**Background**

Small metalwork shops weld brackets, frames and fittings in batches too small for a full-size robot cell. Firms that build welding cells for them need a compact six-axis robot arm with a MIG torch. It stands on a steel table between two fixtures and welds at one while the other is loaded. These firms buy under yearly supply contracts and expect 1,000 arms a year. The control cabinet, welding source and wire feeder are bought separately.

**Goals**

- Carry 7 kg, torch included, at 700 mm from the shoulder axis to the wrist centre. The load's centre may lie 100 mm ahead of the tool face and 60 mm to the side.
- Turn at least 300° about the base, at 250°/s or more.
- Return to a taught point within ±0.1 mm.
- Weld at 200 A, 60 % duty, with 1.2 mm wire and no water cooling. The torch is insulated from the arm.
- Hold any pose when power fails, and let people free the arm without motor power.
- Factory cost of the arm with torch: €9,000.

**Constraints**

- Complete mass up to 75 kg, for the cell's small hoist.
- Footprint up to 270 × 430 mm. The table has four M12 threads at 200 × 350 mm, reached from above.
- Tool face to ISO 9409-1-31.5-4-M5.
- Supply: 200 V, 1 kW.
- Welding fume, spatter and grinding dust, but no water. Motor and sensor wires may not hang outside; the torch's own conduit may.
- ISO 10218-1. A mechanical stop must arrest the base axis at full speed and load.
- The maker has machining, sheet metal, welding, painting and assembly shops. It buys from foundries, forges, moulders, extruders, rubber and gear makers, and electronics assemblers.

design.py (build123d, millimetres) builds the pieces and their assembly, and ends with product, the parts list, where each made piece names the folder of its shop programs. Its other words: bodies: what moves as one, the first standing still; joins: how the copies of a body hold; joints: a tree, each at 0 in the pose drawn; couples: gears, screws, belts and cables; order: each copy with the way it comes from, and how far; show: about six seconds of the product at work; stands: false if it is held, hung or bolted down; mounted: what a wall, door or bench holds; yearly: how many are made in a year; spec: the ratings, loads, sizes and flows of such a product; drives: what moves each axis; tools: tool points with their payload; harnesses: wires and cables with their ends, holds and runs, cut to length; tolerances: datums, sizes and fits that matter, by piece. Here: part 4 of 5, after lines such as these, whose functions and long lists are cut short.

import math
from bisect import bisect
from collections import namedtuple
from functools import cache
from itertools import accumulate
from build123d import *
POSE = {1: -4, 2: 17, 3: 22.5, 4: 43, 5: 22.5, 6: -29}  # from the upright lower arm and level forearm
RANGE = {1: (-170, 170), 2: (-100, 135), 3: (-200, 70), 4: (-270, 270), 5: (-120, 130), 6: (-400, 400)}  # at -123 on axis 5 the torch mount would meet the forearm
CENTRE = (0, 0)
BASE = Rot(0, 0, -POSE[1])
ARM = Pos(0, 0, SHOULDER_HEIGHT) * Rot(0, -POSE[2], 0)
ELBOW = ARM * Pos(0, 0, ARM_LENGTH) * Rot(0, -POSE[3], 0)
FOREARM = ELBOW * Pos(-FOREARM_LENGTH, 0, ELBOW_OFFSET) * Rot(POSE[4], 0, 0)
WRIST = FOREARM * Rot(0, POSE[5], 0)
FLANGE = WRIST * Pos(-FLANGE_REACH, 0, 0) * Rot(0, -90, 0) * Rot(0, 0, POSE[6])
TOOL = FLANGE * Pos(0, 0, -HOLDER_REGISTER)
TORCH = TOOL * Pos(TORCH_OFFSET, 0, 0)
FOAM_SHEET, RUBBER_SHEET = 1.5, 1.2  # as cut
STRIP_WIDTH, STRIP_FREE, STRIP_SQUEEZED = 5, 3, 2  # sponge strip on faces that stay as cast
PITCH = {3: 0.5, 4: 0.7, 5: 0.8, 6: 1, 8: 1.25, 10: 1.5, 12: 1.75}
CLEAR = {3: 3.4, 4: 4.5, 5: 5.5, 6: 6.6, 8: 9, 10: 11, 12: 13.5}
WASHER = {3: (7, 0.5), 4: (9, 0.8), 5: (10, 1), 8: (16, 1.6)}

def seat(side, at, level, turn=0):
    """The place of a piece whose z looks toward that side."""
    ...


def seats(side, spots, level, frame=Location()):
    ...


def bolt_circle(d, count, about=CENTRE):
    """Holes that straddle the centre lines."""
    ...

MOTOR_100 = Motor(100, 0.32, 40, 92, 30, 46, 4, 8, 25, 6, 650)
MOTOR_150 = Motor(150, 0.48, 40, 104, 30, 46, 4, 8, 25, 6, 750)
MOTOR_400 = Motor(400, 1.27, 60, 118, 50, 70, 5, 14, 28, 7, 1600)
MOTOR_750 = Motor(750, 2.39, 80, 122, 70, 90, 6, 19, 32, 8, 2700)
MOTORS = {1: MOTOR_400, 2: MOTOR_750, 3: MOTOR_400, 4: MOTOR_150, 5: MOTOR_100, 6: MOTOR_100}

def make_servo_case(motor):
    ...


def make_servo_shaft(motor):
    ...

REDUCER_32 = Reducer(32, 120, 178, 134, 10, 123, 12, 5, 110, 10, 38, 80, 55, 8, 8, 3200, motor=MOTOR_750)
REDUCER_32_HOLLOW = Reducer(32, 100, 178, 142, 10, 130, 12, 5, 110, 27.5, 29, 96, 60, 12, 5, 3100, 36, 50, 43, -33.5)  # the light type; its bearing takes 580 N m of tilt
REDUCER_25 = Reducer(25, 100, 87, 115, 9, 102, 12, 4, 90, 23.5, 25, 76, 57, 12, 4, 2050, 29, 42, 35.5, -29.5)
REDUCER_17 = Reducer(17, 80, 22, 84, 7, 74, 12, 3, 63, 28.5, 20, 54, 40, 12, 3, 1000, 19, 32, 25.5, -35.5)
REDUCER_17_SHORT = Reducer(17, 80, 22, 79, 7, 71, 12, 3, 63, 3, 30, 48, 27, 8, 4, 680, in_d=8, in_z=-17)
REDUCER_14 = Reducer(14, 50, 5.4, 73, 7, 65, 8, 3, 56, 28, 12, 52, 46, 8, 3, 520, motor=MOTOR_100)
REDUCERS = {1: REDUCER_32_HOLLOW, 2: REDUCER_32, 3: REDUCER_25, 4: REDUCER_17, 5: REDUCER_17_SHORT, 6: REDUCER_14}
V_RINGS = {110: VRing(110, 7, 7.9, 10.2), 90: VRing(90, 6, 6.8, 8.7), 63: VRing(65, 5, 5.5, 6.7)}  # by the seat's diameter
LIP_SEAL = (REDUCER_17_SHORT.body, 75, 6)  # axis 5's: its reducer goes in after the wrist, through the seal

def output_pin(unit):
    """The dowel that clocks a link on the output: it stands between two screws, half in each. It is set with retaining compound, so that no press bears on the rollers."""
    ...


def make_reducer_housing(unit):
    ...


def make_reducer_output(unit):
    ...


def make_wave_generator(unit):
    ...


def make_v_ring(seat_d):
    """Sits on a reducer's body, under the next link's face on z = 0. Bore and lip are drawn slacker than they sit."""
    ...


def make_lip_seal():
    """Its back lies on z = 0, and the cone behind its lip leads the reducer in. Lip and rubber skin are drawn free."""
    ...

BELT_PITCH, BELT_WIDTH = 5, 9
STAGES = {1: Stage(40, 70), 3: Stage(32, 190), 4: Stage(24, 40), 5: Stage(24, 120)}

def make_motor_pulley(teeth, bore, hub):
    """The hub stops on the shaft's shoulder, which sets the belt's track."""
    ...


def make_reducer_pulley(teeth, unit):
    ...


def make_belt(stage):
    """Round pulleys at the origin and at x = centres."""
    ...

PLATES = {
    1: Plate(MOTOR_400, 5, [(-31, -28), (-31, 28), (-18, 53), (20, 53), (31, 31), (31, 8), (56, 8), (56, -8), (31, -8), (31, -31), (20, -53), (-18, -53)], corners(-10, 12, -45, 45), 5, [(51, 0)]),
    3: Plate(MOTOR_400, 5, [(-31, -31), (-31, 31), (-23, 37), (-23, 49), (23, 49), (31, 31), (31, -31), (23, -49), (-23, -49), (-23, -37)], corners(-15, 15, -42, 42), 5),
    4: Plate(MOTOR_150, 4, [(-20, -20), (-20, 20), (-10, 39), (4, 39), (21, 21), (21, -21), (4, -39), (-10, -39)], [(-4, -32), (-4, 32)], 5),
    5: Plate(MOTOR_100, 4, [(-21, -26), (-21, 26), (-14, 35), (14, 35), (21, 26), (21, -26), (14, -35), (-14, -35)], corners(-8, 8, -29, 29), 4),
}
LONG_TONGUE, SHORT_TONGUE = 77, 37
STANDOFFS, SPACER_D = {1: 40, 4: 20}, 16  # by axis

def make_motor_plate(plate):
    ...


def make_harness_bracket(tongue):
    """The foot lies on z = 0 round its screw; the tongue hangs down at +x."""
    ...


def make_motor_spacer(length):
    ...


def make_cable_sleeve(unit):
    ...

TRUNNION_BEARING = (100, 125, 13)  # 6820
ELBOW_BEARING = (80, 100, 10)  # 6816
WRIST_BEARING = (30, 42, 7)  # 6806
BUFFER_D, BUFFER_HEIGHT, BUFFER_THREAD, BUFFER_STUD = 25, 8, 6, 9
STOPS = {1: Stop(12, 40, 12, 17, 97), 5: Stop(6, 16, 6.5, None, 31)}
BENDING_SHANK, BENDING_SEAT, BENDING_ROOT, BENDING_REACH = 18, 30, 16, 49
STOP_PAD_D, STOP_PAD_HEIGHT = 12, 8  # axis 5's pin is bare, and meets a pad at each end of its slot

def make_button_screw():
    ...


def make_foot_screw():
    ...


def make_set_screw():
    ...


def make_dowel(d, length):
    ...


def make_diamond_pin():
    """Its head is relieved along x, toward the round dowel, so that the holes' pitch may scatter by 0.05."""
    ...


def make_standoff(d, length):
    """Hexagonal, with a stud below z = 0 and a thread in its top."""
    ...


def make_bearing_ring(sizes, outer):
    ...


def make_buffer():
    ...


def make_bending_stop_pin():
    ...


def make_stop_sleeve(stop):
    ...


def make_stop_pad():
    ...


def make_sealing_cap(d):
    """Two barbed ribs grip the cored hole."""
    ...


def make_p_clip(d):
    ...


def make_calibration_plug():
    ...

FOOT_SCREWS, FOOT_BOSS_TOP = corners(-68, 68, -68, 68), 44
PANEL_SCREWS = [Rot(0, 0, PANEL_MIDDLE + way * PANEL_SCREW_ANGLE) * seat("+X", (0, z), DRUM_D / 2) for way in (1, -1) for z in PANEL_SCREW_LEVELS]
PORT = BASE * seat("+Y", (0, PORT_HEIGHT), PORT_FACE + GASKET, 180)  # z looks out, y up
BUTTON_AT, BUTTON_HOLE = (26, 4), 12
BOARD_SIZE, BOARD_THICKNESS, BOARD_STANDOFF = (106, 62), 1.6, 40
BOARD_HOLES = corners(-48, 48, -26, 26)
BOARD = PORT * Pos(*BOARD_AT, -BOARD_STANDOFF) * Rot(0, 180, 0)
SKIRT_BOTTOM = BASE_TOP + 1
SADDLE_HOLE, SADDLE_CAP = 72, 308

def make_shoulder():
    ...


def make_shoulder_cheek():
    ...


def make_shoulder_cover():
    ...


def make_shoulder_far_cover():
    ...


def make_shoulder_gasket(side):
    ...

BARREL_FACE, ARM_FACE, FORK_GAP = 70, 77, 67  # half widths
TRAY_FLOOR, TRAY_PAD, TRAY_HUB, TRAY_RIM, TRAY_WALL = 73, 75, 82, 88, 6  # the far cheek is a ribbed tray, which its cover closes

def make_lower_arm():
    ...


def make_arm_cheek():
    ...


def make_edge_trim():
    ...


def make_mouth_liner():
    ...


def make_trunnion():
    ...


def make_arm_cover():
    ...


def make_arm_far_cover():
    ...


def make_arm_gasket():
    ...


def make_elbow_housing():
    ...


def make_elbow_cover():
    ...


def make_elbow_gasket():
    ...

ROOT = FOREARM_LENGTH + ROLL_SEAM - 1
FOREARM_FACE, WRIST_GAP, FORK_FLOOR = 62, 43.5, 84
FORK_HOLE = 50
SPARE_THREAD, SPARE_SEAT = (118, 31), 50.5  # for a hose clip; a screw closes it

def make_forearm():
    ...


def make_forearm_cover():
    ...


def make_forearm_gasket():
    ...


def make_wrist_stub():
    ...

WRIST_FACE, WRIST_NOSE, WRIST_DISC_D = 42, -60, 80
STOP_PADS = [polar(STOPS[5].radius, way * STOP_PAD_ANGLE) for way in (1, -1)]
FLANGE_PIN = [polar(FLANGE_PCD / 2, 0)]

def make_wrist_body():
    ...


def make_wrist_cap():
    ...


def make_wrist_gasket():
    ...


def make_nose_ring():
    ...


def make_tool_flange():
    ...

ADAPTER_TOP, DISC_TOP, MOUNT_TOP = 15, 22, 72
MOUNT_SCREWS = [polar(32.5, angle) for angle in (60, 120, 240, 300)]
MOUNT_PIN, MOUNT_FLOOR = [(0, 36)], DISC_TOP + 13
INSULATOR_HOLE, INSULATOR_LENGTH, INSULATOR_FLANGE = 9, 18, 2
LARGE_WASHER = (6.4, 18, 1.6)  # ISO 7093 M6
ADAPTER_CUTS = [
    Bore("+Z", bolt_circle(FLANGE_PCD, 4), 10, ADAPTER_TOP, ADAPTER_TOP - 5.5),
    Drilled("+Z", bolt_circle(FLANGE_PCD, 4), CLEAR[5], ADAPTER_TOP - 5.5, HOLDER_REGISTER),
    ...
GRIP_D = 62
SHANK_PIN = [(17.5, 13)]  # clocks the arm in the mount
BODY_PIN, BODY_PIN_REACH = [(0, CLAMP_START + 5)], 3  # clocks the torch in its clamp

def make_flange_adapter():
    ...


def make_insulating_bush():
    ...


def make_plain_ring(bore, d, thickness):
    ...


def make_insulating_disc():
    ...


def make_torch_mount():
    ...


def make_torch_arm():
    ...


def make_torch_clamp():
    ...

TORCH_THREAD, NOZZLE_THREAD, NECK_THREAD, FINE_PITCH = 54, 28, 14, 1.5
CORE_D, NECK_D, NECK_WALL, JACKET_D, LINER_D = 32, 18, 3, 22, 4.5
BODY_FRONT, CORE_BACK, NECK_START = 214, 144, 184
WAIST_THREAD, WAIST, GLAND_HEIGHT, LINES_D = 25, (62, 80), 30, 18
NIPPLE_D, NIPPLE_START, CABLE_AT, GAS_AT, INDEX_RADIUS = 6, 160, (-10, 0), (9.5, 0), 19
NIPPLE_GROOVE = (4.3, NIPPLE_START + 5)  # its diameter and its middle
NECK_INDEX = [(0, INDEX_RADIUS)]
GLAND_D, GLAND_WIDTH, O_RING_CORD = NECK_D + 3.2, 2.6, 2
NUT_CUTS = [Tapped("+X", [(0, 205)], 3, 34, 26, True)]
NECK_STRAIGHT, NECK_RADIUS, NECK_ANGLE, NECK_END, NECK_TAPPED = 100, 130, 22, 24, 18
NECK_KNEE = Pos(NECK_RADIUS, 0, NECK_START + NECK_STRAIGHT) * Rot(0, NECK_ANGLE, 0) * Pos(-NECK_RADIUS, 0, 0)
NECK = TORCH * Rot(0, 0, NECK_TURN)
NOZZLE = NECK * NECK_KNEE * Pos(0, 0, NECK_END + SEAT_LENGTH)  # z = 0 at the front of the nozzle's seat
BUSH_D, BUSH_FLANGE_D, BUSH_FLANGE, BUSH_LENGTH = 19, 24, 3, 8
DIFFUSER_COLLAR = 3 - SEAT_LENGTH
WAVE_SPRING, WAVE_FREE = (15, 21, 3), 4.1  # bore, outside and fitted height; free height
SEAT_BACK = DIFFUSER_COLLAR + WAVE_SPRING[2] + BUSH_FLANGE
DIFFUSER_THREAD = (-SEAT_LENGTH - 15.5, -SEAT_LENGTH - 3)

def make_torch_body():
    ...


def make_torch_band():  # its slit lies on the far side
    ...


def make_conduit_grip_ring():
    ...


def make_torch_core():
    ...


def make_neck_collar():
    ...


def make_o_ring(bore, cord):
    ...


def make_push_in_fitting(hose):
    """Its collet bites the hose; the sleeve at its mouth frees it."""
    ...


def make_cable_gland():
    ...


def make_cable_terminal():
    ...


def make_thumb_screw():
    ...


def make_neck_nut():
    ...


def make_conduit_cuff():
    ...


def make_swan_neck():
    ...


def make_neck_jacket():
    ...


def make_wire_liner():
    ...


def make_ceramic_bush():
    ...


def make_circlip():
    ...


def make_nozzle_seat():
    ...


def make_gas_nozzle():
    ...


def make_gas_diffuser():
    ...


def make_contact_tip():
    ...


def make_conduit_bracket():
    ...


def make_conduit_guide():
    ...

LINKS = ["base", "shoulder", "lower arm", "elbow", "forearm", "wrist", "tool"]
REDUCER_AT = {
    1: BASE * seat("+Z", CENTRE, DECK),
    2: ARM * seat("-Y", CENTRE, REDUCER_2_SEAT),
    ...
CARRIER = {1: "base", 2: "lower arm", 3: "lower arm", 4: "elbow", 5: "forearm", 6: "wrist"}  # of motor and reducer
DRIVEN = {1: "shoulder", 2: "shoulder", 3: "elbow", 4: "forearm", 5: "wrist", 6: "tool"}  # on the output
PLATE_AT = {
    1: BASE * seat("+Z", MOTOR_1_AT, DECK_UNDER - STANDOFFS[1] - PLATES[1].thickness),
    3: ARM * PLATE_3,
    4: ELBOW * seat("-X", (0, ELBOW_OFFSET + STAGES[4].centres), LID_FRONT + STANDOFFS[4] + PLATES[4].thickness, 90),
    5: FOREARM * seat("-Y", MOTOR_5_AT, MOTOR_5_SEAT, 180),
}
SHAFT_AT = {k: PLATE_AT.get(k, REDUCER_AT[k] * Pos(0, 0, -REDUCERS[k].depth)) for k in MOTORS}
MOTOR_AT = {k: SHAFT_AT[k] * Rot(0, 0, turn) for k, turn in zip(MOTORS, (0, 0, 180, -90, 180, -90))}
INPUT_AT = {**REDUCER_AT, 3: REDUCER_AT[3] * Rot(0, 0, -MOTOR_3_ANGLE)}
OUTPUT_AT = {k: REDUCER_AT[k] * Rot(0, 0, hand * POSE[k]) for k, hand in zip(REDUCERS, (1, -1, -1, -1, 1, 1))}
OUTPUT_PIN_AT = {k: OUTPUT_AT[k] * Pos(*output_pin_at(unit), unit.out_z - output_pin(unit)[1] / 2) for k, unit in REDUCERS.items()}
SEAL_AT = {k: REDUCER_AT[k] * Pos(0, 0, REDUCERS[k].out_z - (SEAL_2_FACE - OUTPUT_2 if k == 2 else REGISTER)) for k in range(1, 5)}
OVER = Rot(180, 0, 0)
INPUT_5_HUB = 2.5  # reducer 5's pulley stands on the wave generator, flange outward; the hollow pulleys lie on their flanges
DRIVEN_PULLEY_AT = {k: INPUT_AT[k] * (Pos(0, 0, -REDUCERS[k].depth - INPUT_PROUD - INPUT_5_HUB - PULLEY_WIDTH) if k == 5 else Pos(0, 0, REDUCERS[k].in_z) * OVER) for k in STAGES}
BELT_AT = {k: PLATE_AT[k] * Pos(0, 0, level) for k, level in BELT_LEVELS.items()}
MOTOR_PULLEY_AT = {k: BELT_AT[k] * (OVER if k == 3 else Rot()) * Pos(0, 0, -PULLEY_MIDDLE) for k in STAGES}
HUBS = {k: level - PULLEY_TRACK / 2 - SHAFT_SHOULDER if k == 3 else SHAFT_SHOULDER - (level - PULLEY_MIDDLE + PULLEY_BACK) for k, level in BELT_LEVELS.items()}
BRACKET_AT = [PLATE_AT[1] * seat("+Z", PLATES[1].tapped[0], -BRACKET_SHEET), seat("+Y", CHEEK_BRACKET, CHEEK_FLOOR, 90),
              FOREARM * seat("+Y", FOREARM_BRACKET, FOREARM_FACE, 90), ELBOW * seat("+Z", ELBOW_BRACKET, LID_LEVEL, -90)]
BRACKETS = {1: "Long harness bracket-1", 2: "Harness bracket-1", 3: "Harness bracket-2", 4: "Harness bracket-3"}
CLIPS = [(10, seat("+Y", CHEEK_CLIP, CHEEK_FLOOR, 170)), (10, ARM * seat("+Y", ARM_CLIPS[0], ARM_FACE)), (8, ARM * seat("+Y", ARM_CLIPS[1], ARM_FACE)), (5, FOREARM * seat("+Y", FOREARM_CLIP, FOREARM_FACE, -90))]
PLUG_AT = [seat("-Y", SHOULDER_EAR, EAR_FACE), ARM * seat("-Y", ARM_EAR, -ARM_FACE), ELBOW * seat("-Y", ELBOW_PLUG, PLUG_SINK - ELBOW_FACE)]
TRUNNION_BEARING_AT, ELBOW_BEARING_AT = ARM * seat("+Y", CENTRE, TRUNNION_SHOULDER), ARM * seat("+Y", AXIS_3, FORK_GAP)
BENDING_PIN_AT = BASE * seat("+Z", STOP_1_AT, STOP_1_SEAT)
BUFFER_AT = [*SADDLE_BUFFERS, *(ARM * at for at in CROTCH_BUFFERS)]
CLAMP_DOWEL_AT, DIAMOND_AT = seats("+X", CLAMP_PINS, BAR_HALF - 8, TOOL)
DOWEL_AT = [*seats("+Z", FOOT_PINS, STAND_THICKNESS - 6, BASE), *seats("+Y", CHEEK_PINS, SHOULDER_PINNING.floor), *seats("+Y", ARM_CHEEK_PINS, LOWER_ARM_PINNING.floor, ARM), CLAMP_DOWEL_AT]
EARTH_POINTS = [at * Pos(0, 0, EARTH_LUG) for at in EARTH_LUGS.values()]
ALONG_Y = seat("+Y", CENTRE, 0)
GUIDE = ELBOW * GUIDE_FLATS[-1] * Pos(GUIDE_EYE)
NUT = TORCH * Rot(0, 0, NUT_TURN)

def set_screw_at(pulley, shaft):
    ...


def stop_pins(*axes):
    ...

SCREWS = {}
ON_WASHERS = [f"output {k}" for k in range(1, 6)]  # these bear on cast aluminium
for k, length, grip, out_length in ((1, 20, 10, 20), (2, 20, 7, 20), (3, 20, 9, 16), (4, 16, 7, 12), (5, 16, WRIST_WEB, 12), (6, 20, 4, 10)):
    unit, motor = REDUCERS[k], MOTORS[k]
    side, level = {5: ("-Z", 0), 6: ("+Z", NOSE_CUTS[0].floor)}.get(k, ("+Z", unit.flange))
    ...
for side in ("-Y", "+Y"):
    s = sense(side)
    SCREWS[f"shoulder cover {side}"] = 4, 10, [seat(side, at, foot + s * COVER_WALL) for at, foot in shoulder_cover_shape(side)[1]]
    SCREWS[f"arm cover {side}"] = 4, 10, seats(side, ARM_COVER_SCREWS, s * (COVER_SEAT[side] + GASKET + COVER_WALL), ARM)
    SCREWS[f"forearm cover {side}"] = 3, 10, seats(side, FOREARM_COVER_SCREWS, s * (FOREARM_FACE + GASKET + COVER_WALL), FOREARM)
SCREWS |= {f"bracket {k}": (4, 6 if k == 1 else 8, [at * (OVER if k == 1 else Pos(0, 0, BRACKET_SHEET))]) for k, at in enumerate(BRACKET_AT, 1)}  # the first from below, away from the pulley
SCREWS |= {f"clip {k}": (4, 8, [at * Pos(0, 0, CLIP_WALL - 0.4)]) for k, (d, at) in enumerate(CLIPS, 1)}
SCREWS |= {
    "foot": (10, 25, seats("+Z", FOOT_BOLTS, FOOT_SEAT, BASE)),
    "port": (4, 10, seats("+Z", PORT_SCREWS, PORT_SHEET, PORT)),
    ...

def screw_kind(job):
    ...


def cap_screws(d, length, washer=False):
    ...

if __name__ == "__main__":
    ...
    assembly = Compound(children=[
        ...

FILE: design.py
        Location() * make_shoulder(),  # Shoulder-1
        Location() * make_shoulder_cheek(),  # Shoulder cheek-1
        Location() * make_shoulder_cover(),  # Shoulder cover-1
        Location() * make_shoulder_far_cover(),  # Shoulder far cover-1
        Location() * make_shoulder_gasket("-Y"),  # Shoulder gasket-1
        Location() * make_shoulder_gasket("+Y"),  # Shoulder far gasket-1
        ARM * make_lower_arm(),  # Lower arm-1
        ARM * make_arm_cheek(),  # Arm cheek-1
        ARM * ALONG_Y * make_trunnion(),  # Trunnion-1
        ARM * ALONG_Y * make_mouth_liner(),  # Mouth liner-1
        ARM * make_edge_trim(),  # Edge trim-1
        ARM * make_arm_cover(),  # Arm cover-1
        ARM * make_arm_far_cover(),  # Arm far cover-1
        *[ARM * seat("-Y", CENTRE, y) * make_arm_gasket() for y in (-ARM_FACE, TRAY_RIM + FOAM_SHEET)],  # Arm gasket
        ELBOW * make_elbow_housing(),  # Elbow housing-1
        ELBOW * make_elbow_cover(),  # Elbow cover-1
        ELBOW * make_elbow_gasket(),  # Elbow gasket-1
        FOREARM * make_forearm(),  # Forearm-1
        *[FOREARM * turn * make_forearm_cover() for turn in (Rot(), OVER)],  # Forearm cover
        *[FOREARM * turn * seat("-Y", CENTRE, -FOREARM_FACE) * make_forearm_gasket() for turn in (Rot(), OVER)],  # Forearm gasket
        FOREARM * ALONG_Y * make_wrist_stub(),  # Wrist stub-1
        WRIST * make_wrist_body(),  # Wrist body-1
        WRIST * make_wrist_cap(),  # Wrist cap-1
        WRIST * make_wrist_gasket(),  # Wrist gasket-1
        REDUCER_AT[6] * make_nose_ring(),  # Nose ring-1
        FLANGE * make_tool_flange(),  # Tool flange-1
        MOTOR_AT[2] * make_servo_case(MOTOR_750),  # Servo 750 W-1
        SHAFT_AT[2] * make_servo_shaft(MOTOR_750),  # Servo 750 W rotor-1
        *[MOTOR_AT[k] * make_servo_case(MOTOR_400) for k in (1, 3)],  # Servo 400 W
        *[SHAFT_AT[k] * make_servo_shaft(MOTOR_400) for k in (1, 3)],  # Servo 400 W rotor
        MOTOR_AT[4] * make_servo_case(MOTOR_150),  # Servo 150 W-1
        SHAFT_AT[4] * make_servo_shaft(MOTOR_150),  # Servo 150 W rotor-1
        *[MOTOR_AT[k] * make_servo_case(MOTOR_100) for k in (5, 6)],  # Servo 100 W
        *[SHAFT_AT[k] * make_servo_shaft(MOTOR_100) for k in (5, 6)],  # Servo 100 W rotor
        REDUCER_AT[1] * make_reducer_housing(REDUCER_32_HOLLOW),  # Reducer 32 hollow housing-1
        OUTPUT_AT[1] * make_reducer_output(REDUCER_32_HOLLOW),  # Reducer 32 hollow output-1
        INPUT_AT[1] * make_wave_generator(REDUCER_32_HOLLOW),  # Reducer 32 hollow wave generator-1
        REDUCER_AT[2] * make_reducer_housing(REDUCER_32),  # Reducer 32 housing-1
        OUTPUT_AT[2] * make_reducer_output(REDUCER_32),  # Reducer 32 output-1
        INPUT_AT[2] * make_wave_generator(REDUCER_32),  # Reducer 32 wave generator-1
        REDUCER_AT[3] * make_reducer_housing(REDUCER_25),  # Reducer 25 housing-1
        OUTPUT_AT[3] * make_reducer_output(REDUCER_25),  # Reducer 25 output-1
        INPUT_AT[3] * make_wave_generator(REDUCER_25),  # Reducer 25 wave generator-1
        REDUCER_AT[4] * make_reducer_housing(REDUCER_17),  # Reducer 17 housing-1
        OUTPUT_AT[4] * make_reducer_output(REDUCER_17),  # Reducer 17 output-1
        INPUT_AT[4] * make_wave_generator(REDUCER_17),  # Reducer 17 wave generator-1
        REDUCER_AT[5] * make_reducer_housing(REDUCER_17_SHORT),  # Reducer 17 short housing-1
        OUTPUT_AT[5] * make_reducer_output(REDUCER_17_SHORT),  # Reducer 17 short output-1
        INPUT_AT[5] * make_wave_generator(REDUCER_17_SHORT),  # Reducer 17 short wave generator-1
        REDUCER_AT[6] * make_reducer_housing(REDUCER_14),  # Reducer 14 housing-1
        OUTPUT_AT[6] * make_reducer_output(REDUCER_14),  # Reducer 14 output-1
        INPUT_AT[6] * make_wave_generator(REDUCER_14),  # Reducer 14 wave generator-1
        *[SEAL_AT[k] * make_v_ring(REDUCER_32.body) for k in (1, 2)],  # V-ring 110
        SEAL_AT[3] * make_v_ring(REDUCER_25.body),  # V-ring 90-1
        SEAL_AT[4] * make_v_ring(REDUCER_17.body),  # V-ring 65-1
        WRIST * seat("+Y", CENTRE, -WRIST_FACE) * make_lip_seal(),  # Lip seal-1
        MOTOR_PULLEY_AT[1] * make_motor_pulley(40, 14, HUBS[1]),  # Pulley 40-1
        DRIVEN_PULLEY_AT[1] * make_reducer_pulley(40, REDUCER_32_HOLLOW),  # Hollow pulley 40-1
        MOTOR_PULLEY_AT[3] * make_motor_pulley(32, 14, HUBS[3]),  # Pulley 32-1
        DRIVEN_PULLEY_AT[3] * make_reducer_pulley(32, REDUCER_25),  # Hollow pulley 32-1
        *[MOTOR_PULLEY_AT[k] * make_motor_pulley(24, 8, HUBS[k]) for k in (4, 5)],  # Pulley 24
        DRIVEN_PULLEY_AT[5] * make_motor_pulley(24, 8, INPUT_5_HUB),  # Input pulley 24-1
        DRIVEN_PULLEY_AT[4] * make_reducer_pulley(24, REDUCER_17),  # Hollow pulley 24-1
        *[set_screw_at(MOTOR_PULLEY_AT[k], MOTORS[k].shaft) * make_set_screw() for k in STAGES],  # Set screw
        set_screw_at(DRIVEN_PULLEY_AT[5], REDUCER_17_SHORT.in_d) * make_set_screw(),  # Set screw-5
        BELT_AT[1] * make_belt(STAGES[1]),  # Axis 1 belt-1
        BELT_AT[3] * make_belt(STAGES[3]),  # Axis 3 belt-1
        BELT_AT[4] * make_belt(STAGES[4]),  # Axis 4 belt-1
        BELT_AT[5] * make_belt(STAGES[5]),  # Axis 5 belt-1
        PLATE_AT[1] * make_motor_plate(PLATES[1]),  # Axis 1 motor plate-1
        PLATE_AT[3] * make_motor_plate(PLATES[3]),  # Axis 3 motor plate-1
        PLATE_AT[4] * make_motor_plate(PLATES[4]),  # Axis 4 motor plate-1
        PLATE_AT[5] * make_motor_plate(PLATES[5]),  # Axis 5 motor plate-1
        *[at * make_motor_spacer(STANDOFFS[1]) for at in seats("+Z", PLATES[1].slots, PLATES[1].thickness, PLATE_AT[1])],  # Motor spacer
        *[at * make_motor_spacer(STANDOFFS[4]) for at in seats("+Z", PLATES[4].slots, PLATES[4].thickness, PLATE_AT[4])],  # Short motor spacer
        *[at * make_standoff(3, BOARD_STANDOFF) for at in seats("+Z", BOARD_HOLES, -BOARD_STANDOFF, BOARD)],  # Standoff M3
        REDUCER_AT[1] * Pos(0, 0, REDUCER_32_HOLLOW.out_z) * make_cable_sleeve(REDUCER_32_HOLLOW),  # Axis 1 sleeve-1
        REDUCER_AT[4] * Pos(0, 0, REDUCER_17.out_z) * make_cable_sleeve(REDUCER_17),  # Axis 4 sleeve-1
        TRUNNION_BEARING_AT * make_bearing_ring(TRUNNION_BEARING, False),  # Trunnion bearing inner ring-1
        TRUNNION_BEARING_AT * make_bearing_ring(TRUNNION_BEARING, True),  # Trunnion bearing outer ring-1
        ELBOW_BEARING_AT * make_bearing_ring(ELBOW_BEARING, False),  # Elbow bearing inner ring-1
        ELBOW_BEARING_AT * make_bearing_ring(ELBOW_BEARING, True),  # Elbow bearing outer ring-1
        WRIST * seat("-Y", CENTRE, WRIST_FACE) * make_bearing_ring(WRIST_BEARING, False),  # Wrist bearing inner ring-1
        WRIST * seat("-Y", CENTRE, WRIST_FACE) * make_bearing_ring(WRIST_BEARING, True),  # Wrist bearing outer ring-1
        *[at * make_buffer() for at in BUFFER_AT],  # Stop buffer
        *stop_pins(1),  # Stop pin
        BENDING_PIN_AT * make_bending_stop_pin(),  # Bending stop pin-1
        BENDING_PIN_AT * Pos(0, 0, BENDING_REACH - STOPS[1].reach) * make_stop_sleeve(STOPS[1]),  # Stop sleeve-1
        *stop_pins(5),  # Wrist stop pin
        *[at * make_stop_pad() for at in seats("-Y", STOP_PADS, WRIST_FACE, WRIST)],  # Stop pad
        Pos(0, 0, SADDLE_CAP) * make_sealing_cap(SADDLE_HOLE),  # Sealing cap 72-1
        FOREARM * seat("-X", CENTRE, FORK_FLOOR) * make_sealing_cap(FORK_HOLE),  # Sealing cap 50-1
        *[at * make_harness_bracket(SHORT_TONGUE) for at in BRACKET_AT[1:]],  # Harness bracket
        BRACKET_AT[0] * make_harness_bracket(LONG_TONGUE),  # Long harness bracket-1
        *[at * make_p_clip(d) for d, at in CLIPS[:2]],  # P-clip 10
        CLIPS[2][1] * make_p_clip(CLIPS[2][0]),  # P-clip 8-1
        CLIPS[3][1] * make_p_clip(CLIPS[3][0]),  # P-clip 5-1
        *[at * make_calibration_plug() for at in PLUG_AT],  # Calibration plug
        TOOL * make_flange_adapter(),  # Flange adapter-1
        TOOL * make_insulating_disc(),  # Insulating disc-1
        TOOL * Pos(*MOUNT_PIN[0], ADAPTER_CUTS[-1].floor) * make_dowel(6, 20),  # Insulating dowel-1
        *[at * make_insulating_bush() for at in seats("+Z", MOUNT_SCREWS, MOUNT_FLOOR, TOOL)],  # Insulating bush
        *[at * make_plain_ring(*LARGE_WASHER) for at in seats("+Z", MOUNT_SCREWS, MOUNT_FLOOR + INSULATOR_FLANGE, TOOL)],  # Large washer
        TOOL * make_torch_mount(),  # Torch mount-1
        TOOL * make_torch_arm(),  # Torch arm-1
        TORCH * make_torch_clamp(),  # Torch clamp-1
        TORCH * make_torch_body(),  # Torch body-1
        TORCH * Rot(0, 0, 90) * make_torch_band(),  # Torch band-1
        NECK * make_torch_core(),  # Torch core-1
        NECK * seat("-Z", CABLE_AT, CORE_BACK) * make_cable_terminal(),  # Cable terminal-1
        NECK * seat("-Z", GAS_AT, CORE_BACK) * make_push_in_fitting(6),  # Gas fitting-1
        NECK * Pos(0, 0, BODY_FRONT - GLAND_WIDTH / 2) * make_o_ring(NECK_D, O_RING_CORD),  # Neck O-ring-1
        NECK * Pos(0, 0, NIPPLE_GROOVE[1]) * make_o_ring(NIPPLE_GROOVE[0], 1),  # Liner O-ring-1
        NECK * seat("-Z", CENTRE, CORE_BACK) * make_push_in_fitting(4),  # Wire fitting-1
        NECK * Pos(*NECK_INDEX[0], BODY_FRONT - 12) * make_dowel(3, 16),  # Dowel 3x16-1
        TORCH * seat("+X", BODY_PIN[0], -GRIP_D / 2 - BODY_PIN_REACH) * make_dowel(4, 8),  # Dowel 4x8-1

        NUT * seat("+X", NUT_CUTS[0].spots[0], TORCH_THREAD / 2 + 8) * make_thumb_screw(),  # Thumb screw-1
        TORCH * seat("-Z", CENTRE, WAIST[0]) * make_cable_gland(),  # Cable gland-1
        TORCH * make_conduit_cuff(),  # Conduit cuff-1
        TORCH * make_conduit_grip_ring(),  # Conduit grip ring-1
        NUT * make_neck_nut(),  # Neck nut-1
        NECK * make_neck_collar(),  # Neck collar-1
        NECK * make_swan_neck(),  # Swan neck-1
        NECK * make_wire_liner(),  # Wire liner-1
        NECK * make_neck_jacket(),  # Neck jacket-1
        NOZZLE * make_nozzle_seat(),  # Nozzle seat-1
        *[NOZZLE * at * make_ceramic_bush() for at in (seat("-Z", CENTRE, SEAT_BACK), Location())],  # Ceramic bush
        NOZZLE * make_gas_diffuser(),  # Gas diffuser-1
        NOZZLE * Pos(0, 0, DIFFUSER_COLLAR) * make_plain_ring(*WAVE_SPRING),  # Wave spring-1
        NOZZLE * Pos(0, 0, BUSH_FLANGE) * make_circlip(),  # Circlip-1
        NOZZLE * make_contact_tip(),  # Contact tip-1
        NOZZLE * make_gas_nozzle(),  # Gas nozzle-1
        ELBOW * make_conduit_bracket(),  # Conduit bracket-1
        GUIDE * make_conduit_guide(),  # Conduit guide-1
        *[at * make_dowel(6, 16) for at in DOWEL_AT],  # Dowel 6x16
        DIAMOND_AT * make_diamond_pin(),  # Diamond pin-1
        *[at * make_dowel(5, 12) for at in (*(OUTPUT_PIN_AT[k] for k in (1, 2, 3)), FLANGE * Pos(*FLANGE_PIN[0], -6), TOOL * Pos(*SHANK_PIN[0], MOUNT_TOP - 6))],  # Dowel 5x12
        *[OUTPUT_PIN_AT[k] * make_dowel(3, 8) for k in (4, 5, 6)],  # Dowel 3x8
        *[at * make_foot_screw() for at in seats("-Z", FOOT_SCREWS, 0.3, BASE)],  # Foot screw
        *[at * make_button_screw() for at in (*(BASE * at for at in PANEL_SCREWS), FOREARM * seat("+Z", SPARE_THREAD, SPARE_SEAT))],  # Panel screw
        *cap_screws(3, 6),  # Cap screw M3x6
        *cap_screws(3, 10),  # Cap screw M3x10
        *cap_screws(3, 12),  # Cap screw M3x12
        *cap_screws(3, 16),  # Cap screw M3x16
        *cap_screws(3, 20),  # Cap screw M3x20
        *cap_screws(4, 6),  # Cap screw M4x6
        *cap_screws(4, 8),  # Cap screw M4x8
        *cap_screws(4, 10),  # Cap screw M4x10
        *cap_screws(4, 12),  # Cap screw M4x12
        *cap_screws(4, 20),  # Cap screw M4x20
        *cap_screws(5, 12),  # Cap screw M5x12
        *cap_screws(5, 16),  # Cap screw M5x16
        *cap_screws(5, 20),  # Cap screw M5x20
        *cap_screws(5, 35),  # Cap screw M5x35
        *cap_screws(5, 55),  # Cap screw M5x55
        *cap_screws(6, 16),  # Cap screw M6x16
        *cap_screws(6, 20),  # Cap screw M6x20
        *cap_screws(6, 25),  # Cap screw M6x25
        *cap_screws(6, 35),  # Cap screw M6x35
        *cap_screws(10, 25),  # Cap screw M10x25
        *cap_screws(3, 12, True),  # Washer screw M3x12
        *cap_screws(4, 12, True),  # Washer screw M4x12
        *cap_screws(4, 16, True),  # Washer screw M4x16
        *cap_screws(5, 20, True),  # Washer screw M5x20
        *cap_screws(8, 20, True),  # Washer screw M8x20
    ])

# ---------------------------------------------------------------- pieces
# The aluminium castings are solution treated and aged to T6 before they are cut. The base is grey iron, for a stiff and quiet seat under axis 1.
IRON, CAST, ALUMINIUM, STEEL, BRASS, ACETAL, LAMINATE = "cast iron", "aluminium A356", "aluminium 6061-T6", "mild steel S235", "brass C360", "acetal (POM)", "phenolic laminate"
WHITE, GRAPHITE, BLACK = "#e6e3e6", "#3b4053", "#252733"
MADE = [
    (IRON, f"{GRAPHITE} paint", ["Base"]),
    (CAST, f"{WHITE} paint", ["Shoulder", "Shoulder cheek", "Lower arm", "Elbow housing", "Forearm", "Wrist body", "Arm cheek"]),
    ("PC-ABS", f"{WHITE} plastic", ["Shoulder cover", "Shoulder far cover", "Arm cover", "Arm far cover", "Elbow cover", "Forearm cover", "Wrist cap"]),
    ("aluminium 5052-H32", f"{GRAPHITE} paint", ["Base panel"]),
    (STEEL, f"{BLACK} paint", ["Stand plate"]),
    (ALUMINIUM, f"{BLACK} paint", ["Nose ring", "Flange adapter", "Torch mount", "Torch arm", "Torch clamp"]),
    (ALUMINIUM, "aluminium", ["Trunnion", "Wrist stub", "Motor spacer", "Short motor spacer", "Pulley 40", "Hollow pulley 40", "Pulley 32", "Hollow pulley 32", "Pulley 24", "Hollow pulley 24", "Input pulley 24"]),
    (STEEL, "zinc steel", ["Connector plate", "Harness bracket", "Long harness bracket", "Conduit bracket", "Bending stop pin", *(f"Axis {k} motor plate" for k in PLATES)]),
    ("stainless steel 303", "stainless steel", ["Tool flange"]),
    ("free-cutting steel 11SMnPb30", "blackened steel", ["Calibration plug"]),
    ("foam", "grey foam", ["Arm gasket", "Forearm gasket"]),
    ("rubber NBR", "black rubber", ["Connector gasket"]),
    (ACETAL, "white plastic", ["Axis 1 sleeve", "Axis 4 sleeve", "Mouth liner"]),
    (ACETAL, f"{BLACK} plastic", ["Torch band", "Conduit cuff", "Conduit grip ring", "Conduit guide"]),
    (LAMINATE, f"{BLACK} plastic", ["Insulating disc", "Torch body", "Neck nut"]),
    (BRASS, f"{BLACK} chrome", ["Nozzle seat"]),
    (BRASS, "brass", ["Torch core", "Neck collar", "Gas diffuser"]),
    ("copper", f"{BLACK} chrome", ["Gas nozzle"]),
    ("copper", "copper", ["Swan neck", "Contact tip"]),
    ("FR4", "green plastic", ["Interface board"]),
]
pieces = {name: {"folder": name.lower().replace(" ", "_"), "material": material, "finish": finish} for material, finish, names in MADE for name in names}


def thread(male, d, at, start, end, pitch=None):
    return {"male": male, "d": d, "pitch": pitch or PITCH[d], "from": [*at, start], "to": [*at, end]}


def bought(name, sold_as, material, finish, grams, **more):
    pieces[name] = {"bought": sold_as, "material": material, "finish": finish, "grams": round(grams, 1), **more}


def reducer_name(unit):
    return f"Reducer {unit.size}" + {REDUCER_17_SHORT: " short", REDUCER_32_HOLLOW: " hollow"}.get(unit, "")


for name, threads in {
    "Torch body": [thread(True, TORCH_THREAD, CENTRE, 36, 48, FINE_PITCH), thread(True, TORCH_THREAD, CENTRE, BODY_FRONT, 202, FINE_PITCH), thread(False, WAIST_THREAD, CENTRE, *WAIST, FINE_PITCH)],
    "Conduit cuff": [thread(False, TORCH_THREAD, CENTRE, 51, 35, FINE_PITCH)],
    "Neck nut": [thread(False, TORCH_THREAD, CENTRE, 200, 216, FINE_PITCH)],
    "Nozzle seat": [thread(True, NOZZLE_THREAD, CENTRE, 0, -9, FINE_PITCH)],
    "Gas nozzle": [thread(False, NOZZLE_THREAD, CENTRE, -12, 1, FINE_PITCH)],
    "Gas diffuser": [thread(False, 6, CENTRE, 40, 20), thread(True, NECK_THREAD, CENTRE, *DIFFUSER_THREAD, FINE_PITCH)],
    "Swan neck": [{"male": False, "d": NECK_THREAD, "pitch": FINE_PITCH, **{key: list((NECK_KNEE * Pos(0, 0, z)).position) for key, z in (("from", NECK_END), ("to", NECK_END - NECK_TAPPED))}}],
    "Contact tip": [thread(True, 6, CENTRE, 32, 38)],
    "Calibration plug": [thread(True, 6, CENTRE, -7, -2)],
}.items():
    pieces[name]["threads"] = threads
for motor in MOTORS.values():
    sold_as = f"AC servo motor {motor.watts} W 200 V, {motor.torque} N m, 5000 rpm, keyed shaft, with 23-bit absolute encoder and 24 V spring brake {motor.torque} N m"
    bought(f"Servo {motor.watts} W", sold_as, "steel", "black paint", 0.95 * motor.grams)
    bought(f"Servo {motor.watts} W rotor", sold_as, "steel", "bright steel", 0.05 * motor.grams)
for unit in REDUCERS.values():
    name = reducer_name(unit)
    sold_as = f"strain wave reducer, {'hollow ' * bool(unit.bore)}unit {unit.size}, {unit.ratio} to 1, {unit.torque} N m, with crossed roller output bearing"
    motor_holes = [thread(False, unit.motor.screw, at, -unit.depth, 10 - unit.depth) for at in bolt_circle(unit.motor.pcd, 4)] if unit.motor else []
    output_holes = [thread(False, unit.out_screw, at, unit.out_z, unit.out_z - unit.out_screw - 6) for at in bolt_circle(unit.out_pcd, unit.out_count)]
    pulley_holes = [thread(False, 3, at, unit.in_z, unit.in_z + 5) for at in bolt_circle(unit.in_pcd, 6) if unit.bore]
    bought(f"{name} housing", sold_as, "alloy steel", "grey steel", 0.74 * unit.grams, threads=motor_holes)
    bought(f"{name} output", sold_as, "bearing steel", "bright steel", 0.2 * unit.grams, threads=output_holes)
    bought(f"{name} wave generator", sold_as, "alloy steel", "bright steel", 0.06 * unit.grams, threads=pulley_holes)
for ring in V_RINGS.values():
    bought(f"V-ring {ring.size}", f"V-ring lip seal VA-{ring.size}, NBR", "rubber NBR", "black rubber", ring.size * ring.section**2 / 280)
bought("Lip seal", "rotary shaft seal {} x {} x {}, type A, NBR".format(*LIP_SEAL), "rubber NBR", "black rubber", 14)
bought("Hole plug", f"ribbed sealing plug for a {CLEAR[6]} hole, NBR", "rubber NBR", "black rubber", 0.4)
bought("Edge trim", f"self-adhesive U-channel for a {TRAY_FLOOR - FORK_GAP} mm edge, EPDM, cut to length", "rubber EPDM", "black rubber", 4)
for name, width, thickness, colour, grams in (("Panel", STRIP_WIDTH, STRIP_FREE, "black", 1.7), ("Shoulder", STRIP_WIDTH, STRIP_FREE, "black", 1.5), ("Shoulder far", STRIP_WIDTH, STRIP_FREE, "black", 1.4),
                                              ("Elbow", STRIP_WIDTH, FOAM_SHEET, "white", 0.7), ("Wrist", 4, FOAM_SHEET, "black", 0.3)):
    bought(f"{name} gasket", f"self-adhesive closed-cell EPDM sponge strip, {width} wide and {thickness} thick, cut to length and butt-joined", "foam", f"{colour} foam", grams)
for k, stage in STAGES.items():
    length = stage.teeth * BELT_PITCH + 2 * stage.centres
    bought(f"Axis {k} belt", f"timing belt HTD 5M, {BELT_WIDTH} wide, endless, {length} long", "rubber", "black rubber", length / 28, flexible=True)
for name, sizes, grams in (("Trunnion bearing", TRUNNION_BEARING, 310), ("Elbow bearing", ELBOW_BEARING, 150), ("Wrist bearing", WRIST_BEARING, 26)):
    for ring in ("inner", "outer"):
        bought(f"{name} {ring} ring", "thin section bearing {} x {} x {}, radial, sealed, clearance C3".format(*sizes), "bearing steel", "ground steel", grams / 2)
bought("Standoff M3", f"male-female hexagon standoff M3 x {BOARD_STANDOFF}", "steel", "zinc steel", 8, threads=[thread(True, 3, CENTRE, 0, -3), thread(False, 3, CENTRE, BOARD_STANDOFF, BOARD_STANDOFF - 10)])
for d in (SADDLE_HOLE, FORK_HOLE):
    bought(f"Sealing cap {d}", f"ribbed sealing cap for a {d} bore, 7 high, NBR", "rubber NBR", "light grey rubber", d / 4)
for d, at in CLIPS:
    bought(f"P-clip {d}", f"P-clip {d} mm, band 10 wide, rubber-lined steel, M4", "steel", "zinc steel", 5)
bought("Stop buffer", f"polyurethane stop buffer {BUFFER_D} x {BUFFER_HEIGHT}, 95 Shore A, with M{BUFFER_THREAD} stud", "rubber", "light grey rubber", 11, threads=[thread(True, BUFFER_THREAD, CENTRE, 0, -BUFFER_STUD)])
bought("Diamond pin", "diamond locating pin 6 x 16, press-in shank", "bearing steel 100Cr6", "steel", 2.6)
for name, stop, grams in (("Stop pin", STOPS[1], 35.4), ("Wrist stop pin", STOPS[5], 3.5)):
    bought(name, f"hardened dowel pin with pulling thread ISO 8735 {stop.pin} m6 x {stop.length}", "bearing steel 100Cr6", "ground steel", grams)
bought("Stop sleeve", f"polyurethane tube spring {STOPS[1].sleeve} x {STOPS[1].pin - 0.5} x {STOPS[1].reach}", "rubber", "light grey rubber", 1.8)
bought("Stop pad", f"polyurethane cord {STOP_PAD_D + 0.4}, 90 Shore A, cut {STOP_PAD_HEIGHT} long", "rubber", "light grey rubber", 0.8)
bought("Power socket", "heavy-duty bulkhead connector size 6B, 24 contacts and earth, 250 V 10 A", "aluminium", "grey paint", 150)
bought("Signal socket", "M27 flange socket, 28 contacts, 60 V 3 A", "brass", "nickel", 70)
bought("Brake release button", "sealed push button M12 with guard collar, momentary, 24 V 3 A", "stainless steel", "stainless steel", 13, threads=[thread(True, BUTTON_HOLE, CENTRE, 0, -10, 0.75)])
bought("Earth lock washer", "serrated lock washer DIN 6798 A 4.3", "spring steel", "zinc steel", 0.1)
bought("Cable terminal", "round pin terminal for 35 mm2 cable, pin 8.4 x 22", "copper", "copper", 22)
bought("Gas fitting", "push-in fitting M5 for 6 mm tube, round body, with collet", "brass", "nickel", 5, threads=[thread(True, 5, CENTRE, 0, -4)])
bought("Cable gland", "cable gland M25 x 1.5, nylon, with a three-hole insert for 11, 6 and 4 mm", "nylon", "black plastic", 18, threads=[thread(True, WAIST_THREAD, CENTRE, 0, -9, FINE_PITCH)])
bought("Wave spring", "crest-to-crest wave spring {} x {}, 4 turns of 3.5 waves, strip 0.45, Inconel X-750, 150 N at {} high".format(*WAVE_SPRING) + f", {WAVE_FREE} free",
       "stainless steel", "stainless steel", 2.5)
bought("Circlip", "shaft circlip DIN 471 14 x 1, stainless", "stainless steel", "stainless steel", 0.6, flexible=True)
bought("Insulating bush", f"flanged insulating bush for M6, {INSULATOR_LENGTH} long, glass-epoxy G10", "FR4", "green plastic", 1.8)
bought("Insulating dowel", "ground dowel 6 x 20, glass-epoxy G10", "FR4", "green plastic", 1)
bought("Large washer", "large washer ISO7093 M6, 18 x 1.6", "steel", "zinc steel", 2.8)
bought("Neck O-ring", f"O-ring {NECK_D} x {O_RING_CORD}, FKM", "rubber FKM", "black rubber", 0.4)
bought("Thumb screw", "knurled thumb screw DIN 464 M3 x 8", "steel", "blackened steel", 3.7, threads=[thread(True, 3, CENTRE, 0, -8)])
bought("Wire liner", "sheathed spiral neck liner 2.0 x 4.5 with plug-in nipple, for MIG torches", "spring steel", "steel", 26)
bought("Liner O-ring", f"O-ring {NIPPLE_GROOVE[0]} x 1, FKM", "rubber FKM", "black rubber", 0.1)
bought("Wire fitting", "push-in fitting M5 for 4 mm tube, round body, with collet", "brass", "nickel", 3, threads=[thread(True, 5, CENTRE, 0, -4)])
bought("Ceramic bush", f"flanged insulating bush {NECK_THREAD + 0.2} x {BUSH_D} x {BUSH_LENGTH + BUSH_FLANGE}, alumina", "ceramic", "white ceramic", 8)
bought("Neck jacket", f"silicone-coated glass fibre sleeving {NECK_D - 0.5} x {JACKET_D}, 260 C", "silicone", f"{BLACK} plastic", 22)
for d, length, washer in map(screw_kind, SCREWS):
    if washer:
        bought(f"Washer screw M{d}x{length}", f"socket cap screw M{d} x {length}, 12.9, with captive hardened washer, ISO 10644", "alloy steel", "blackened steel", (length + 3 * d) * d**2 / 175,
               threads=[thread(True, d, CENTRE, 0, WASHER[d][1] - length)])
    else:
        pieces[f"Cap screw M{d}x{length}"] = {"bought": f"ISO4762 M{d}x{length}"}
pieces |= {name: {"bought": standard} for name, standard in {"Earth screw": "ISO4762 M4x6", "Foot screw": "ISO10642 M12x30", "Panel screw": "ISO7380 M4x10", "Set screw": "ISO4026 M4x8",
                                                             "Dowel 6x16": "ISO2338 6x16", "Dowel 5x12": "ISO2338 5x12", "Dowel 4x8": "ISO2338 4x8", "Dowel 3x16": "ISO2338 3x16", "Dowel 3x8": "ISO2338 3x8"}.items()}

# ---------------------------------------------------------------- order of assembly, and the body that each copy moves with
bodies = {link: [] for link in LINKS}


def point(frame, *at):
    return [round(v, 3) for v in (frame * Pos(*at)).position]


def way(frame, *along):
    return [round(v, 6) for v in (frame * Pos(*(along or (0, 0, 1)))).position - frame.position]


def number(units, k):
    """Which copy of its kind axis k has."""
    return sum(units[j] == units[k] for j in units if j <= k)


def reducer_part(k, part):
    return f"{reducer_name(REDUCERS[k])} {part}-{number(REDUCERS, k)}"


def motor_part(k, part=""):
    return f"Servo {MOTORS[k].watts} W{part}-{number(MOTORS, k)}"


def v_ring(k):
    return f"V-ring {V_RINGS[REDUCERS[k].body].size}-{number({j: unit.body for j, unit in REDUCERS.items()}, k)}"


def output_dowel(k):
    return "Dowel {}x{}-{}".format(*output_pin(REDUCERS[k]), number({j: output_pin(unit) for j, unit in REDUCERS.items()}, k))


def copies(name, first, last):
    return [f"{name}-{k}" for k in range(first, last + 1)]


def screw_names(job):
    d, length, places = SCREWS[job]
    before = sum(len(SCREWS[other][2]) for other in list(SCREWS)[:list(SCREWS).index(job)] if screw_kind(other) == screw_kind(job))
    return copies(f"{'Washer' if job in ON_WASHERS else 'Cap'} screw M{d}x{length}", before + 1, before + len(places))


def put(body, names, come_from=None, travel=40, **more):
    """A step. body is one for all the copies, or one for each."""
    names = [names] if isinstance(names, str) else names
    for name, owner in zip(names, [body] * len(names) if isinstance(body, str) else body):
        bodies.setdefault(owner, []).append(name)
    return {"put": names, **({"from": come_from, "travel": travel} if come_from else {}), **more}


def screw(body, job):
    d, length, places = SCREWS[job]
    return put(body, screw_names(job), way(places[0]), 110 if job == "output 5" else length + 40)


def group(name, steps, come_from, travel, last_move=None):
    way_in = {"path": [last_move, [travel * v for v in come_from]]} if last_move else {"from": come_from, "travel": travel}
    return [{"group": name, "steps": steps}, {"put": [f"@{name}"], **way_in}]


PULLEYS = {1: ("Pulley 40-1", "Hollow pulley 40-1"), 3: ("Pulley 32-1", "Hollow pulley 32-1"), 4: ("Pulley 24-1", "Hollow pulley 24-1"), 5: ("Pulley 24-2", "Input pulley 24-1")}


def fit_reducer(k):
    """The reducer goes in with its pulley, or with its motor if it is driven directly."""
    body, back, rotor = CARRIER[k], way(REDUCER_AT[k], 0, 0, -1), f"input {k}"
    steps = [put([body, DRIVEN[k], rotor], [reducer_part(k, part) for part in ("housing", "output", "wave generator")]), put(DRIVEN[k], output_dowel(k), way(REDUCER_AT[k]))]
    if k in STAGES:
        steps += [put(rotor, PULLEYS[k][1], back), put(rotor, "Set screw-5", way(DRIVEN_PULLEY_AT[k], 1, 0, 0)) if k == 5 else screw(rotor, f"pulley {k}")]
    else:
        steps += [put([body, rotor], [motor_part(k), motor_part(k, " rotor")], back), screw(body, f"motor {k}")]
    out = back if k == 5 else way(REDUCER_AT[k])
    ring = [put(body, "Nose ring-1", out)] if k == 6 else []
    seal = [put(body, v_ring(k), out)] if k < 5 else []
    return [*group(f"gear {k}", steps, out, 150), *ring, screw(body, f"reducer {k}"), *seal]


def fit_belt_drive(k, come_from, last_move=None):
    body, rotor, out = CARRIER[k], f"rotor {k}", way(PLATE_AT[k])
    steps = [put([body, rotor], [motor_part(k), motor_part(k, " rotor")]), put(body, f"Axis {k} motor plate-1", out), screw(body, f"motor {k}"),
             put(rotor, PULLEYS[k][0], out), put(rotor, f"Set screw-{list(STAGES).index(k) + 1}", way(PLATE_AT[k], 1, 0, 0))]
    if k == 1:
        steps += [put(body, BRACKETS[k], come_from, 110), screw(body, f"bracket {k}")]
    return [*group(f"drive {k}", steps, come_from, 170, last_move), screw(body, f"plate {k}"), put(body, f"Axis {k} belt-1", in_place="wound")]


def fit_earth(body, k):
    return [put(body, f"Earth {part}-{k}", way(EARTH_POINTS[k - 1])) for part in ("lock washer", "screw")]


CLIP_NAMES = {1: "P-clip 10-1", 2: "P-clip 10-2", 3: "P-clip 8-1", 4: "P-clip 5-1"}  # they are closed round the harness once it is laid
ABOVE, BELOW, NEAR, FAR = [0, 0, 1], [0, 0, -1], [0, -1, 0], [0, 1, 0]
FORK_NEAR, FORK_FAR, FORK_FRONT = way(FOREARM, 0, -1, 0), way(FOREARM, 0, 1, 0), way(FOREARM, -1, 0, 0)
PORT_OUT, PORT_IN, PANEL_OUT = way(PORT), way(PORT, 0, 0, -1), way(BASE, -1, 0, 0)
TOOL_FRONT, TOOL_BACK, TOOL_SIDE = way(TOOL), way(TOOL, 0, 0, -1), way(TOOL, 1, 0, 0)
order = [
    put("base", "Base-1"),
    put("base", copies("Hole plug", 1, 4), ABOVE),
    put("base", "Bending stop pin-1", ABOVE, 90),
    put("base", "Stop sleeve-1", ABOVE),
    *fit_reducer(1),
    put("shoulder", "Axis 1 sleeve-1", ABOVE, 90),
    put("base", copies("Motor spacer", 1, 4), BELOW, 190),
    *fit_belt_drive(1, BELOW),
    put("base", copies("Dowel 6x16", 1, 2), BELOW),
    put("base", "Stand plate-1", BELOW),
    put("base", copies("Foot screw", 1, 4), BELOW),
    screw("base", "foot"),
    *group("shoulder", [put("shoulder", "Shoulder-1"), put("shoulder", "Stop pin-1", BELOW),
                        *(put("shoulder", f"Stop buffer-{k + 1}", way(BUFFER_AT[k])) for k in (0, 1))], ABOVE, 40),
    screw("shoulder", "output 1"),
    put("shoulder", "Sealing cap 72-1", ABOVE),
    *group("lower arm", [put("lower arm", "Lower arm-1"), *(put("lower arm", f"Stop buffer-{k + 1}", way(BUFFER_AT[k])) for k in (2, 3)),
                         *fit_reducer(2), put("lower arm", "Mouth liner-1", FAR), put("lower arm", "Trunnion-1", FAR), screw("lower arm", "trunnion"),
                         put(["lower arm", "shoulder"], ["Trunnion bearing inner ring-1", "Trunnion bearing outer ring-1"], FAR),
                         *fit_reducer(3), *fit_belt_drive(3, NEAR)], FAR, 200),
    screw("shoulder", "output 2"),
    put("shoulder", "Shoulder cheek-1", FAR),
    screw("shoulder", "shoulder cheek"),
    put("shoulder", copies("Dowel 6x16", 3, 4), FAR, 60),
    put("shoulder", BRACKETS[2], FAR, 90),
    screw("shoulder", "bracket 2"),
    put("elbow", "Elbow housing-1", FAR, 150),
    screw("elbow", "output 3"),
    put(["elbow", "lower arm"], ["Elbow bearing inner ring-1", "Elbow bearing outer ring-1"], FAR),
    put("lower arm", "Arm cheek-1", FAR),
    screw("lower arm", "arm cheek"),
    put("lower arm", copies("Dowel 6x16", 5, 6), FAR),
    put("lower arm", "Edge trim-1", FAR),
    *fit_reducer(4),
    put("forearm", "Axis 4 sleeve-1", FORK_FRONT, 90),
    put("elbow", copies("Short motor spacer", 1, 2), way(ELBOW, 1, 0, 0)),
    *fit_belt_drive(4, way(ELBOW), way(ELBOW, 4, 0, 0)),
    put("elbow", BRACKETS[4], way(ELBOW), 70),
    screw("elbow", "bracket 4"),
    *group("fork", [put("forearm", "Forearm-1"), put("forearm", "Panel screw-5", way(FOREARM))], FORK_FRONT, 40),
    screw("forearm", "output 4"),
    put("forearm", "Sealing cap 50-1", FORK_FRONT),
    *group("wrist", [put("wrist", "Wrist body-1"), put("wrist", copies("Stop pad", 1, 2), FORK_FAR), put("wrist", "Lip seal-1", FORK_NEAR),
                     put("wrist", "Wrist gasket-1", TOOL_BACK), put("wrist", "Wrist cap-1", TOOL_BACK), screw("wrist", "wrist cap")], FORK_FRONT, 140),
    *fit_reducer(5),
    screw("wrist", "output 5"),
    put(["forearm", "wrist"], ["Wrist bearing inner ring-1", "Wrist bearing outer ring-1"], FORK_FAR),
    put("forearm", "Wrist stop pin-1", FORK_FAR),
    put("forearm", "Wrist stub-1", FORK_FAR),
    screw("forearm", "stub"),
    *fit_belt_drive(5, FORK_NEAR),
    put("forearm", BRACKETS[3], FORK_FAR, 70),
    screw("forearm", "bracket 3"),
    *fit_reducer(6),
    *group("flange", [put("tool", "Tool flange-1"), put("tool", "Dowel 5x12-4", TOOL_FRONT)], TOOL_FRONT, 40),
    screw("tool", "output 6"),
    *(step for k, body in enumerate(("shoulder", "lower arm", "lower arm", "forearm"), 1) for step in (put(body, CLIP_NAMES[k], way(CLIPS[k - 1][1])), screw(body, f"clip {k}"))),
    *(step for k, body in enumerate(LINKS[1:5], 3) for step in fit_earth(body, k)),
    put("base", "Connector gasket-1", PORT_OUT),
    *group("connector plate", [put("base", "Connector plate-1"), put("base", ["Power socket-1", "Signal socket-1", "Brake release button-1"], PORT_OUT), screw("base", "power socket"), screw("base", "signal socket"),
                               *fit_earth("base", 1), *fit_earth("base", 2),
                               put("base", copies("Standoff M3", 1, 4), PORT_IN), put("base", "Interface board-1", PORT_IN), screw("base", "board")], PORT_OUT, 70),
    screw("base", "port"),
    put("base", "Panel gasket-1", PANEL_OUT, 80),
    put("base", "Base panel-1", PANEL_OUT, 80),
    *(put("base", f"Panel screw-{k}", way(BASE * at)) for k, at in enumerate(PANEL_SCREWS, 1)),
    put("shoulder", "Shoulder gasket-1", NEAR, 60),
    put("shoulder", "Shoulder cover-1", NEAR, 60),
    screw("shoulder", "shoulder cover -Y"),
    put("shoulder", "Shoulder far gasket-1", FAR, 60),
    put("shoulder", "Shoulder far cover-1", FAR, 60),
    screw("shoulder", "shoulder cover +Y"),
    put("elbow", "Elbow gasket-1", way(ELBOW)),
    put("elbow", "Elbow cover-1", way(ELBOW)),
    screw("elbow", "elbow cover"),
]
for k, side, out, fork_out, cover in ((1, "-Y", NEAR, FORK_NEAR, "Arm cover-1"), (2, "+Y", FAR, FORK_FAR, "Arm far cover-1")):
    order += [put("lower arm", f"Arm gasket-{k}", out), put("lower arm", cover, out), screw("lower arm", f"arm cover {side}"),
              put("forearm", f"Forearm gasket-{k}", fork_out), put("forearm", f"Forearm cover-{k}", fork_out), screw("forearm", f"forearm cover {side}")]
order += [
    put(["shoulder", "lower arm", "elbow"], copies("Calibration plug", 1, 3), NEAR),
    put("elbow", "Conduit bracket-1", FAR),
    screw("elbow", "conduit bracket"),
    put("elbow", "Conduit guide-1", way(GUIDE)),
    *group("adapter", [put("tool", "Flange adapter-1"), put("tool", "Insulating dowel-1", TOOL_FRONT)], TOOL_FRONT, 40),
    screw("tool", "adapter"),
    put("tool", "Insulating disc-1", TOOL_FRONT),
    *group("mount", [put("tool", "Torch mount-1"), put("tool", "Dowel 5x12-5", TOOL_FRONT), *(put("tool", copies(part, 1, 4), TOOL_FRONT, 60) for part in ("Insulating bush", "Large washer")),
                     *group("torch holder", [put("tool", "Torch arm-1"), put("tool", ["Dowel 6x16-7", "Diamond pin-1"], TOOL_SIDE), put("tool", "Torch clamp-1", TOOL_SIDE), screw("tool", "clamp")], TOOL_FRONT, 70),
                     screw("tool", "mount pinch"),
                     *group("torch body", [put("tool", "Torch body-1"), put("tool", "Dowel 4x8-1", way(TOOL, -1, 0, 0)), put("tool", "Cable gland-1", TOOL_BACK)], TOOL_BACK, 210),
                     screw("tool", "clamp pinch")], TOOL_FRONT, 40),
    screw("tool", "mount"),
    put("tool", "Torch band-1", TOOL_FRONT, 70),
    put("tool", "Conduit grip ring-1", TOOL_BACK),
    put("tool", "Conduit cuff-1", TOOL_BACK),
    *group("core", [put("tool", "Torch core-1"), *(put("tool", f"{part}-1", TOOL_BACK) for part in ("Gas fitting", "Cable terminal", "Wire fitting")),
                    put("tool", ["Dowel 3x16-1", "Neck O-ring-1"], TOOL_FRONT)], TOOL_FRONT, 110),
    *group("swan neck", [put("tool", "Swan neck-1"), put("tool", "Neck collar-1", TOOL_BACK, 50), put("tool", "Neck jacket-1", along="Swan neck-1"), put("tool", "Neck nut-1", along="Neck jacket-1")], TOOL_FRONT, 50),
    put("tool", "Thumb screw-1", way(NUT, 1, 0, 0)),
    {"group": "liner", "steps": [put("tool", "Wire liner-1"), put("tool", "Liner O-ring-1", TOOL_BACK)]},
    {"put": ["@liner"], "in_place": "threaded"},
    *group("torch head", [put("tool", "Gas diffuser-1"), *(put("tool", part, way(NOZZLE), 80) for part in ("Wave spring-1", "Ceramic bush-1", "Nozzle seat-1", "Ceramic bush-2", "Circlip-1"))], way(NOZZLE), 90),
    put("tool", "Contact tip-1", way(NOZZLE)),
    put("tool", "Gas nozzle-1", way(NOZZLE), 80),
]

# ---------------------------------------------------------------- joints and drives
AXES = {1: (Location(), (0, 0, 1)), 2: (ARM, (0, -1, 0)), 3: (ELBOW, (0, -1, 0)), 4: (FOREARM * Pos(ROOT, 0, 0), (1, 0, 0)), 5: (WRIST, (0, 1, 0)), 6: (FLANGE, (0, 0, 1))}
RATINGS = {1: (65, 155, 290), 2: (160, 350, 240), 3: (75, 155, 290), 4: (18, 43, 370), 5: (18, 43, 370), 6: (5, 18, 600)}  # N m rated and peak, degrees a second
# The arm can meet itself. Before an axis goes to its ends, the controller sets another: the elbow opens, or the forearm would meet the base;
# the forearm rolls level, or the torch's conduit could be caught under it; the torch turns aside, or it would meet the forearm on the inside of the bend;
# and the forearm turns over, so that axis 6 winds the conduit less than half a turn against its lay.
MOVES_FIRST = {2: {3: -105}, 3: {4: 0}, 5: {6: -90}, 6: {4: 180}}
joints, couples, drives = [], [], []
for k, (frame, along) in AXES.items():
    joints.append({"name": f"axis {k}", "type": "hinge", "on": LINKS[k - 1], "moves": LINKS[k], "at": point(frame, 0, 0, SKIRT_BOTTOM * (k == 1)), "axis": way(frame, *along), "range": [end - POSE[k] for end in RANGE[k]]})
    drives.append({"joint": f"axis {k}", "by": [motor_part(k), motor_part(k, " rotor")], **dict(zip(("rated", "peak", "speed"), RATINGS[k])), "brake": True})
for k, others in MOVES_FIRST.items():
    joints[k - 1]["after"] = {f"axis {first}": angle - POSE[first] for first, angle in others.items()}
for k, (frame, along) in AXES.items():
    joints.append({"name": f"input {k}", "type": "hinge", "on": CARRIER[k], "moves": f"input {k}", "at": point(REDUCER_AT[k], 0, 0, 0), "axis": way(frame, *along)})
    couples.append({"follows": f"input {k}", "drive": f"axis {k}", "ratio": REDUCERS[k].ratio * (1 if k == 2 else -1), "between": [reducer_part(k, "wave generator"), reducer_part(k, "output")], "unit": True})
    if k in STAGES:
        joints.append({"name": f"rotor {k}", "type": "hinge", "on": CARRIER[k], "moves": f"rotor {k}", "at": point(PLATE_AT[k], 0, 0, 0), "axis": way(frame, *along)})
        couples.append({"follows": f"rotor {k}", "drive": f"input {k}", "between": list(PULLEYS[k]), "belt": f"Axis {k} belt-1"})

joins = [
    *([v_ring(k), reducer_part(k, "housing"), "press"] for k in SEAL_AT),
    ["Lip seal-1", "Wrist body-1", "press"],
    *([plug, "Base-1", "press"] for plug in copies("Hole plug", 1, 4)),
    *([f"{name} gasket-1", host, "glue"] for name, host in (("Panel", "Base-1"), ("Shoulder", "Shoulder-1"), ("Shoulder far", "Shoulder cheek-1"), ("Elbow", "Elbow housing-1"), ("Wrist", "Wrist body-1"))),
    ["Edge trim-1", "Arm cheek-1", "glue"],
    *([f"Dowel 6x16-{k}", host, "press"] for k, host in enumerate(("Base-1", "Base-1", "Shoulder-1", "Shoulder-1", "Lower arm-1", "Lower arm-1", "Torch arm-1"), 1)),
    ["Diamond pin-1", "Torch arm-1", "press"],
    ["Insulating dowel-1", "Flange adapter-1", "press"],
    *([output_dowel(k), reducer_part(k, "output"), "glue"] for k in REDUCERS),
    ["Dowel 5x12-4", "Tool flange-1", "glue"],  # the standard hole is H7: retaining compound holds the pin
    ["Dowel 5x12-5", "Torch mount-1", "press"],
    ["Dowel 4x8-1", "Torch body-1", "press"],
    ["Dowel 3x16-1", "Torch core-1", "press"],
    ["Wrist stop pin-1", "Forearm-1", "press"],
    *([pad, "Wrist body-1", "press"] for pad in copies("Stop pad", 1, 2)),
    ["Bending stop pin-1", "Base-1", "press"],
    ["Stop pin-1", "Shoulder-1", "press"],
    ["Stop sleeve-1", "Bending stop pin-1", "press"],
    ["Axis 1 sleeve-1", "Shoulder-1", "press"],
    ["Axis 4 sleeve-1", "Forearm-1", "press"],
    ["Sealing cap 72-1", "Shoulder-1", "press"],
    ["Sealing cap 50-1", "Forearm-1", "press"],
    ["Trunnion bearing inner ring-1", "Trunnion-1", "press"],
    ["Elbow bearing inner ring-1", "Elbow housing-1", "press"],
    ["Wrist bearing outer ring-1", "Wrist body-1", "press"],
    ["Conduit guide-1", "Conduit bracket-1", "snap"],
    ["Torch mount-1", "Torch arm-1", "clamp"],
    ["Torch clamp-1", "Torch body-1", "clamp"],
    ["Torch band-1", "Torch body-1", "snap"],
    ["Cable terminal-1", "Torch core-1", "solder"],
    ["Neck collar-1", "Swan neck-1", "solder"],
    ["Neck jacket-1", "Swan neck-1", "press"],
]
